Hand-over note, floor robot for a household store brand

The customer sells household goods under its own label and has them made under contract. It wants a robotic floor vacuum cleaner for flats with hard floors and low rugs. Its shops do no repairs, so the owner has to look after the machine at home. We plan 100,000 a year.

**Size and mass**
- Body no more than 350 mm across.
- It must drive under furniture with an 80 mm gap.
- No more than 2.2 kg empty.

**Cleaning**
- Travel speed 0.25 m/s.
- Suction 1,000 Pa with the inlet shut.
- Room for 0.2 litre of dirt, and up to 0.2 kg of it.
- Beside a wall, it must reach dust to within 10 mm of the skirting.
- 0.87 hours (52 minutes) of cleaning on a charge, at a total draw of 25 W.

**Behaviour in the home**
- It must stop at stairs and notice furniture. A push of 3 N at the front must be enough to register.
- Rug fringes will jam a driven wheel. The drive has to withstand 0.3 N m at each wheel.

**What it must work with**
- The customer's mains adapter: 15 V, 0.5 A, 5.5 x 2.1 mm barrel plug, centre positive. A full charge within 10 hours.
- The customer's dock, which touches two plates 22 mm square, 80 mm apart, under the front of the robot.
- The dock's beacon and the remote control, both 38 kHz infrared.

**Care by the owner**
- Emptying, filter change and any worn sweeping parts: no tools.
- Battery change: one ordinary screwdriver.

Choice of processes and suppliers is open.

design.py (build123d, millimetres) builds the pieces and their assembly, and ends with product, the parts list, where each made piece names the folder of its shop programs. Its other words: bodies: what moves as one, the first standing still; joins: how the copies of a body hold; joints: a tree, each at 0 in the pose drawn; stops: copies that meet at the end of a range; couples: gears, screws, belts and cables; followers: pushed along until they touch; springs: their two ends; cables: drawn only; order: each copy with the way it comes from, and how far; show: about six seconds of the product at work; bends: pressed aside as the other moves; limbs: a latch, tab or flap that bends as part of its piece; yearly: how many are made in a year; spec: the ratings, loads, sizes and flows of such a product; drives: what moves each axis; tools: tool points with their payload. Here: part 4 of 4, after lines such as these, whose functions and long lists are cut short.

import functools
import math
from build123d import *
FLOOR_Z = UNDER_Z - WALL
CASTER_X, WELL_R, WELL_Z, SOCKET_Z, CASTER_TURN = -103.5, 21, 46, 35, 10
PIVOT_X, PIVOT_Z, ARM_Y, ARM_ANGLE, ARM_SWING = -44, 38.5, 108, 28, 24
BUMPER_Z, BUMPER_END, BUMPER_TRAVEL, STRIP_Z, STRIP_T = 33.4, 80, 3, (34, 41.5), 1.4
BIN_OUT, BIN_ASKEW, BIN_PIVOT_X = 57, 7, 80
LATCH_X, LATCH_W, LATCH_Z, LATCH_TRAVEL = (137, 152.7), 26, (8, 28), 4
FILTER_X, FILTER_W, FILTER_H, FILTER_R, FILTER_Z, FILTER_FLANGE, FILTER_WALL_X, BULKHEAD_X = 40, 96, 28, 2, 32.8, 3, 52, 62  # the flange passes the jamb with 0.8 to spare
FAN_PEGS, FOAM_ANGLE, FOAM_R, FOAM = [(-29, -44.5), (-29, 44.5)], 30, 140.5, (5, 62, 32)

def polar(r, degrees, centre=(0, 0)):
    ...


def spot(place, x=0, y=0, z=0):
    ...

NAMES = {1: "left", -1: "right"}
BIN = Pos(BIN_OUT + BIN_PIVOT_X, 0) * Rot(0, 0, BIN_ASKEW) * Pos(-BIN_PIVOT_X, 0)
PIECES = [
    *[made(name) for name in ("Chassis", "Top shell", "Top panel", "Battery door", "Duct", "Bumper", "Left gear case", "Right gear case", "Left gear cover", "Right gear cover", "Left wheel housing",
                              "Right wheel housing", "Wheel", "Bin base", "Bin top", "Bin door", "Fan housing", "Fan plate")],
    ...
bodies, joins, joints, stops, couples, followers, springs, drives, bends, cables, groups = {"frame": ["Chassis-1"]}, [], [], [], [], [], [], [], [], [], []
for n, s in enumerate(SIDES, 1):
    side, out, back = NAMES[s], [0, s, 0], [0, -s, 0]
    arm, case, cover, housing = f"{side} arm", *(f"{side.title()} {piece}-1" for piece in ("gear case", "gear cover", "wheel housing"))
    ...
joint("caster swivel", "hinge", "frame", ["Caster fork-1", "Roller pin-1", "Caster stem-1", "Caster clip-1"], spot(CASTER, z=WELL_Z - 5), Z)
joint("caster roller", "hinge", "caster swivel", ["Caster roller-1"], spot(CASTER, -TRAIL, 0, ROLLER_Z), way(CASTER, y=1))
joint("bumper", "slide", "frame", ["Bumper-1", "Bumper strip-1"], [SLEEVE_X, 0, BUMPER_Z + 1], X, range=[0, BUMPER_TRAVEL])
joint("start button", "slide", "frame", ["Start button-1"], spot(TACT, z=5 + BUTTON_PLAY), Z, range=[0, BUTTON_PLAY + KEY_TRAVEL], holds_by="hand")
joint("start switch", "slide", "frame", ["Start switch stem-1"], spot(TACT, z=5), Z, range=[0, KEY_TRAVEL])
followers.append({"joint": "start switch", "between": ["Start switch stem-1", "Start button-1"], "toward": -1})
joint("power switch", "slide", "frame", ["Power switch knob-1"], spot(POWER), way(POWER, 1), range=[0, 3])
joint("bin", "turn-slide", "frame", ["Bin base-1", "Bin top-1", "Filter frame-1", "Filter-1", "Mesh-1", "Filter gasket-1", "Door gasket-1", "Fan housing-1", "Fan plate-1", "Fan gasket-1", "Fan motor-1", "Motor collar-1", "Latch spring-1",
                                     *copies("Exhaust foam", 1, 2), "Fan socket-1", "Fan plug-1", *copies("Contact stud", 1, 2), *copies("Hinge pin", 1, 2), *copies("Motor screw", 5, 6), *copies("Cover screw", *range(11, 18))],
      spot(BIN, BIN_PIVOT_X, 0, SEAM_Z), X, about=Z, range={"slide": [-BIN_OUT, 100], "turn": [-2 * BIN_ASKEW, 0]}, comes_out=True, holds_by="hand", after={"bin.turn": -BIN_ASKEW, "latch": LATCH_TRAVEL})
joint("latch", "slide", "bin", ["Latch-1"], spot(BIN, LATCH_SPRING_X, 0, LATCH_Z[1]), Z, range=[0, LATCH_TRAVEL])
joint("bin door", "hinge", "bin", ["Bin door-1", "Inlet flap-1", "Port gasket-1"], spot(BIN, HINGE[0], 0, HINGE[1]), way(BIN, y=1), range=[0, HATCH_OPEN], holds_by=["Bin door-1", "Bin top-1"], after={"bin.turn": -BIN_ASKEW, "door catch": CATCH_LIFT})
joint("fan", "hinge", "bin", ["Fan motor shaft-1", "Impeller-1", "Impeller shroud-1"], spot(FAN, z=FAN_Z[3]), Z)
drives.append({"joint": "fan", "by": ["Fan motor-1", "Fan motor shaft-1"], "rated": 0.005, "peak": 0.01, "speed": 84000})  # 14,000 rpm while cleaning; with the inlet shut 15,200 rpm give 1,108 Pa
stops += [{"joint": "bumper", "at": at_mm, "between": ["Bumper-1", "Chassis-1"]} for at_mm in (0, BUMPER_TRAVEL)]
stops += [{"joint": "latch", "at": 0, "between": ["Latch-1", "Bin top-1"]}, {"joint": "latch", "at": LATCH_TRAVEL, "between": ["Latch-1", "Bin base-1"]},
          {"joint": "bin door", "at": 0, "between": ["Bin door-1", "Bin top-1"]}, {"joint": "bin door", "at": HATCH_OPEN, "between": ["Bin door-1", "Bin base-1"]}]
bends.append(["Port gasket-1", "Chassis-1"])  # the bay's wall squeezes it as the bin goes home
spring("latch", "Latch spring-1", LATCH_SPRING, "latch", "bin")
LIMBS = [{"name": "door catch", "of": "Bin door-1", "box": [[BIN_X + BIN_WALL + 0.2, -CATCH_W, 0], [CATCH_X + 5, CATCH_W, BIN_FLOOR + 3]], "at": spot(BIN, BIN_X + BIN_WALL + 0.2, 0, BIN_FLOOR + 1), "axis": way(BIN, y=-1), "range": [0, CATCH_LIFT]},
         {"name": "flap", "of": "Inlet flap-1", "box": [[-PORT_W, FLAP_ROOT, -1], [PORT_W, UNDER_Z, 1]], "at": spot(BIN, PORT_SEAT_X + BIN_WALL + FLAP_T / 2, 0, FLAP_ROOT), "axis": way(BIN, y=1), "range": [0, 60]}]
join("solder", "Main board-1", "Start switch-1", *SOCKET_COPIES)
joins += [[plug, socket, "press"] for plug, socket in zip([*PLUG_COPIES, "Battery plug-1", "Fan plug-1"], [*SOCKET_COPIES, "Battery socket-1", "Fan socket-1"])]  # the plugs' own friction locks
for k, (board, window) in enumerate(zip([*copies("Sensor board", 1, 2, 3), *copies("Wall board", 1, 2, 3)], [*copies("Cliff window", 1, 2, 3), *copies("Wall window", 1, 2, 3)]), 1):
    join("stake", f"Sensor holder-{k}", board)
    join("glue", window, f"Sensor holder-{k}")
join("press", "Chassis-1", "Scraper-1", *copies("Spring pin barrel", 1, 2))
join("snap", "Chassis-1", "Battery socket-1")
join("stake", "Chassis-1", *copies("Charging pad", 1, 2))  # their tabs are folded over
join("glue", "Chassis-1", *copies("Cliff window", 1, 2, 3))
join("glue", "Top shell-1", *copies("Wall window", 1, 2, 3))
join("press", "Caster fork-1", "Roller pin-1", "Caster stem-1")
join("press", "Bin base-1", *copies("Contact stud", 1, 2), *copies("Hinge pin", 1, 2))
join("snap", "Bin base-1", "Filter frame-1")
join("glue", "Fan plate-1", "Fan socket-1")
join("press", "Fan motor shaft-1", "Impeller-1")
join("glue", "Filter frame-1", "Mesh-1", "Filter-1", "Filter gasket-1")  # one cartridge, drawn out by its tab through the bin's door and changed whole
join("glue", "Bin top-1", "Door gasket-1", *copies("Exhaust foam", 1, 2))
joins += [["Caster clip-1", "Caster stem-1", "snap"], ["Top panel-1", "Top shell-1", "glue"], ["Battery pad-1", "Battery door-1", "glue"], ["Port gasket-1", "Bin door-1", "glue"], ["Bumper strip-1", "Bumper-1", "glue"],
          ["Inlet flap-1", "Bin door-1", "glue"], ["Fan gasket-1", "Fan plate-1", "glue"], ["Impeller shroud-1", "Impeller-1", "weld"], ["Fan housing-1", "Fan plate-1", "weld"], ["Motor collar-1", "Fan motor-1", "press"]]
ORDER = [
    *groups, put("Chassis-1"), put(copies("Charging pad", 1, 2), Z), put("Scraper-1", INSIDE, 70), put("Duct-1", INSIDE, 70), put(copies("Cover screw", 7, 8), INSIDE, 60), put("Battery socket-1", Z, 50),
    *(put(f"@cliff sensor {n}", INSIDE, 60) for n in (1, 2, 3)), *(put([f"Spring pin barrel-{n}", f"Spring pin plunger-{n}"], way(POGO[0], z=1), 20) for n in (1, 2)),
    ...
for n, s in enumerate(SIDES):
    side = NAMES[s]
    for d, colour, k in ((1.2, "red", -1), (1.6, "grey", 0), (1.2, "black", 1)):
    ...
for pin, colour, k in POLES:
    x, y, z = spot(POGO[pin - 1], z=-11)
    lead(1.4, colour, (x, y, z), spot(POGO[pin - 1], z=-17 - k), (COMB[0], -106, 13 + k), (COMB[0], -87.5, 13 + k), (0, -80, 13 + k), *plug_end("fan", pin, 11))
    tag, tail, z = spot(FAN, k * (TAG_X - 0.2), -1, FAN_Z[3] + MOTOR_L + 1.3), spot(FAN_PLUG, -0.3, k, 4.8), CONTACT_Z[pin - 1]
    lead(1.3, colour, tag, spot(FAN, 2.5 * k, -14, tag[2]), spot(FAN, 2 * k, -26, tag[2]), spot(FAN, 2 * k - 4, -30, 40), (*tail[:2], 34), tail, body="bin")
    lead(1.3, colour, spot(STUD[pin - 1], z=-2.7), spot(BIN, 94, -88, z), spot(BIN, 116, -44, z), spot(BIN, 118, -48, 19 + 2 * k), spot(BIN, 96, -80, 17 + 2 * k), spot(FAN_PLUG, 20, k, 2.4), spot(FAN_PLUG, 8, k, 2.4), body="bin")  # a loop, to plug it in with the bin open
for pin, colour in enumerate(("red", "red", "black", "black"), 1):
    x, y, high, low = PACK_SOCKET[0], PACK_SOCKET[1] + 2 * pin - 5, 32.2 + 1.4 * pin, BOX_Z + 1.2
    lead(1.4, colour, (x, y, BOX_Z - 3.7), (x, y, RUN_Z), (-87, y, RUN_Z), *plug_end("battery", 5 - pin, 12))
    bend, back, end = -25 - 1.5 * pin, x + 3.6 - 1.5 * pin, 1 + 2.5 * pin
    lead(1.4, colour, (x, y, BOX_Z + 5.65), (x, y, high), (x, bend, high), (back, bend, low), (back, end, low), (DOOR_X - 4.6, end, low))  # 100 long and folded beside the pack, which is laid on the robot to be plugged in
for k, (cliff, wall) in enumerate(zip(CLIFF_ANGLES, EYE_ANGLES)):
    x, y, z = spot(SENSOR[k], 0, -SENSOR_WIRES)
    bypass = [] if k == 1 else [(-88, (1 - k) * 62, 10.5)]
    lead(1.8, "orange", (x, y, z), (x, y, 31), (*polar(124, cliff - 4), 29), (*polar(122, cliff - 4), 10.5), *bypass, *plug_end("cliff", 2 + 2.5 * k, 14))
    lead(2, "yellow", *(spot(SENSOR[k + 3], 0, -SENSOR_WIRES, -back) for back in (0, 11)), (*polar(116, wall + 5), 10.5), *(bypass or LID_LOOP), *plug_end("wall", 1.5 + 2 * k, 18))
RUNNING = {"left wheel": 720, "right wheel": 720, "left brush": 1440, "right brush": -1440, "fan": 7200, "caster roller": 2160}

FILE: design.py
product = {
    "name": "Anko MT-300 cleaner", "yearly": 100000,
    "pieces": {name: entry for piece in PIECES for name, entry in piece.items()},
    "bodies": bodies, "joins": joins, "joints": joints, "stops": stops, "couples": couples, "followers": followers, "springs": springs, "limbs": LIMBS, "bends": bends, "drives": drives, "cables": cables, "order": ORDER,
    "tools": [{"on": "Bin base-1", "at": spot(BIN, 25, 0, FILTER_Z), "payload_kg": 0.2}],
    "show": [{"move": {"bin.turn": -BIN_ASKEW, "latch": LATCH_TRAVEL}, "seconds": 0.5}, {"move": {"bin.slide": -BIN_OUT}, "seconds": 1},
             {"move": {"latch": 0, "left arm": ARM_SWING, "right arm": ARM_SWING, "caster swivel": 180 - CASTER_TURN}, "seconds": 0.8},
             {"move": RUNNING, "seconds": 2.2, "steady": True}, {"move": {"bumper": BUMPER_TRAVEL}, "seconds": 0.3},
             {"move": {"bumper": 0, "left wheel": 360, "right wheel": 1080, "left brush": 2160, "right brush": -2160, "fan": 10800, "caster roller": 2880, "caster swivel": 90}, "seconds": 1.4}],
    "spec": {"grams": 1860, "volts": 11.1, "watts": 25, "run_hours": 0.87, "loads": [{"joint": f"{side} wheel", "newton_metres": 0.3} for side in NAMES.values()],
             "flows": [{"of": "air", "bar": 0.01, "in": [-20, 0, FLOOR_Z - 3], "out": [FILTER_X - 6, 10, FILTER_Z], "open": {"bin.turn": -BIN_ASKEW, "bin.slide": -BIN_OUT, "flap": 50}, "bore": 8},
                       {"of": "air", "bar": 0.01, "in": spot(BIN, FILTER_WALL_X + 6, 0, FILTER_Z), "out": spot(BIN, *polar(FOAM_R - 8, FOAM_ANGLE), FILTER_Z), "bore": 3}]},
}
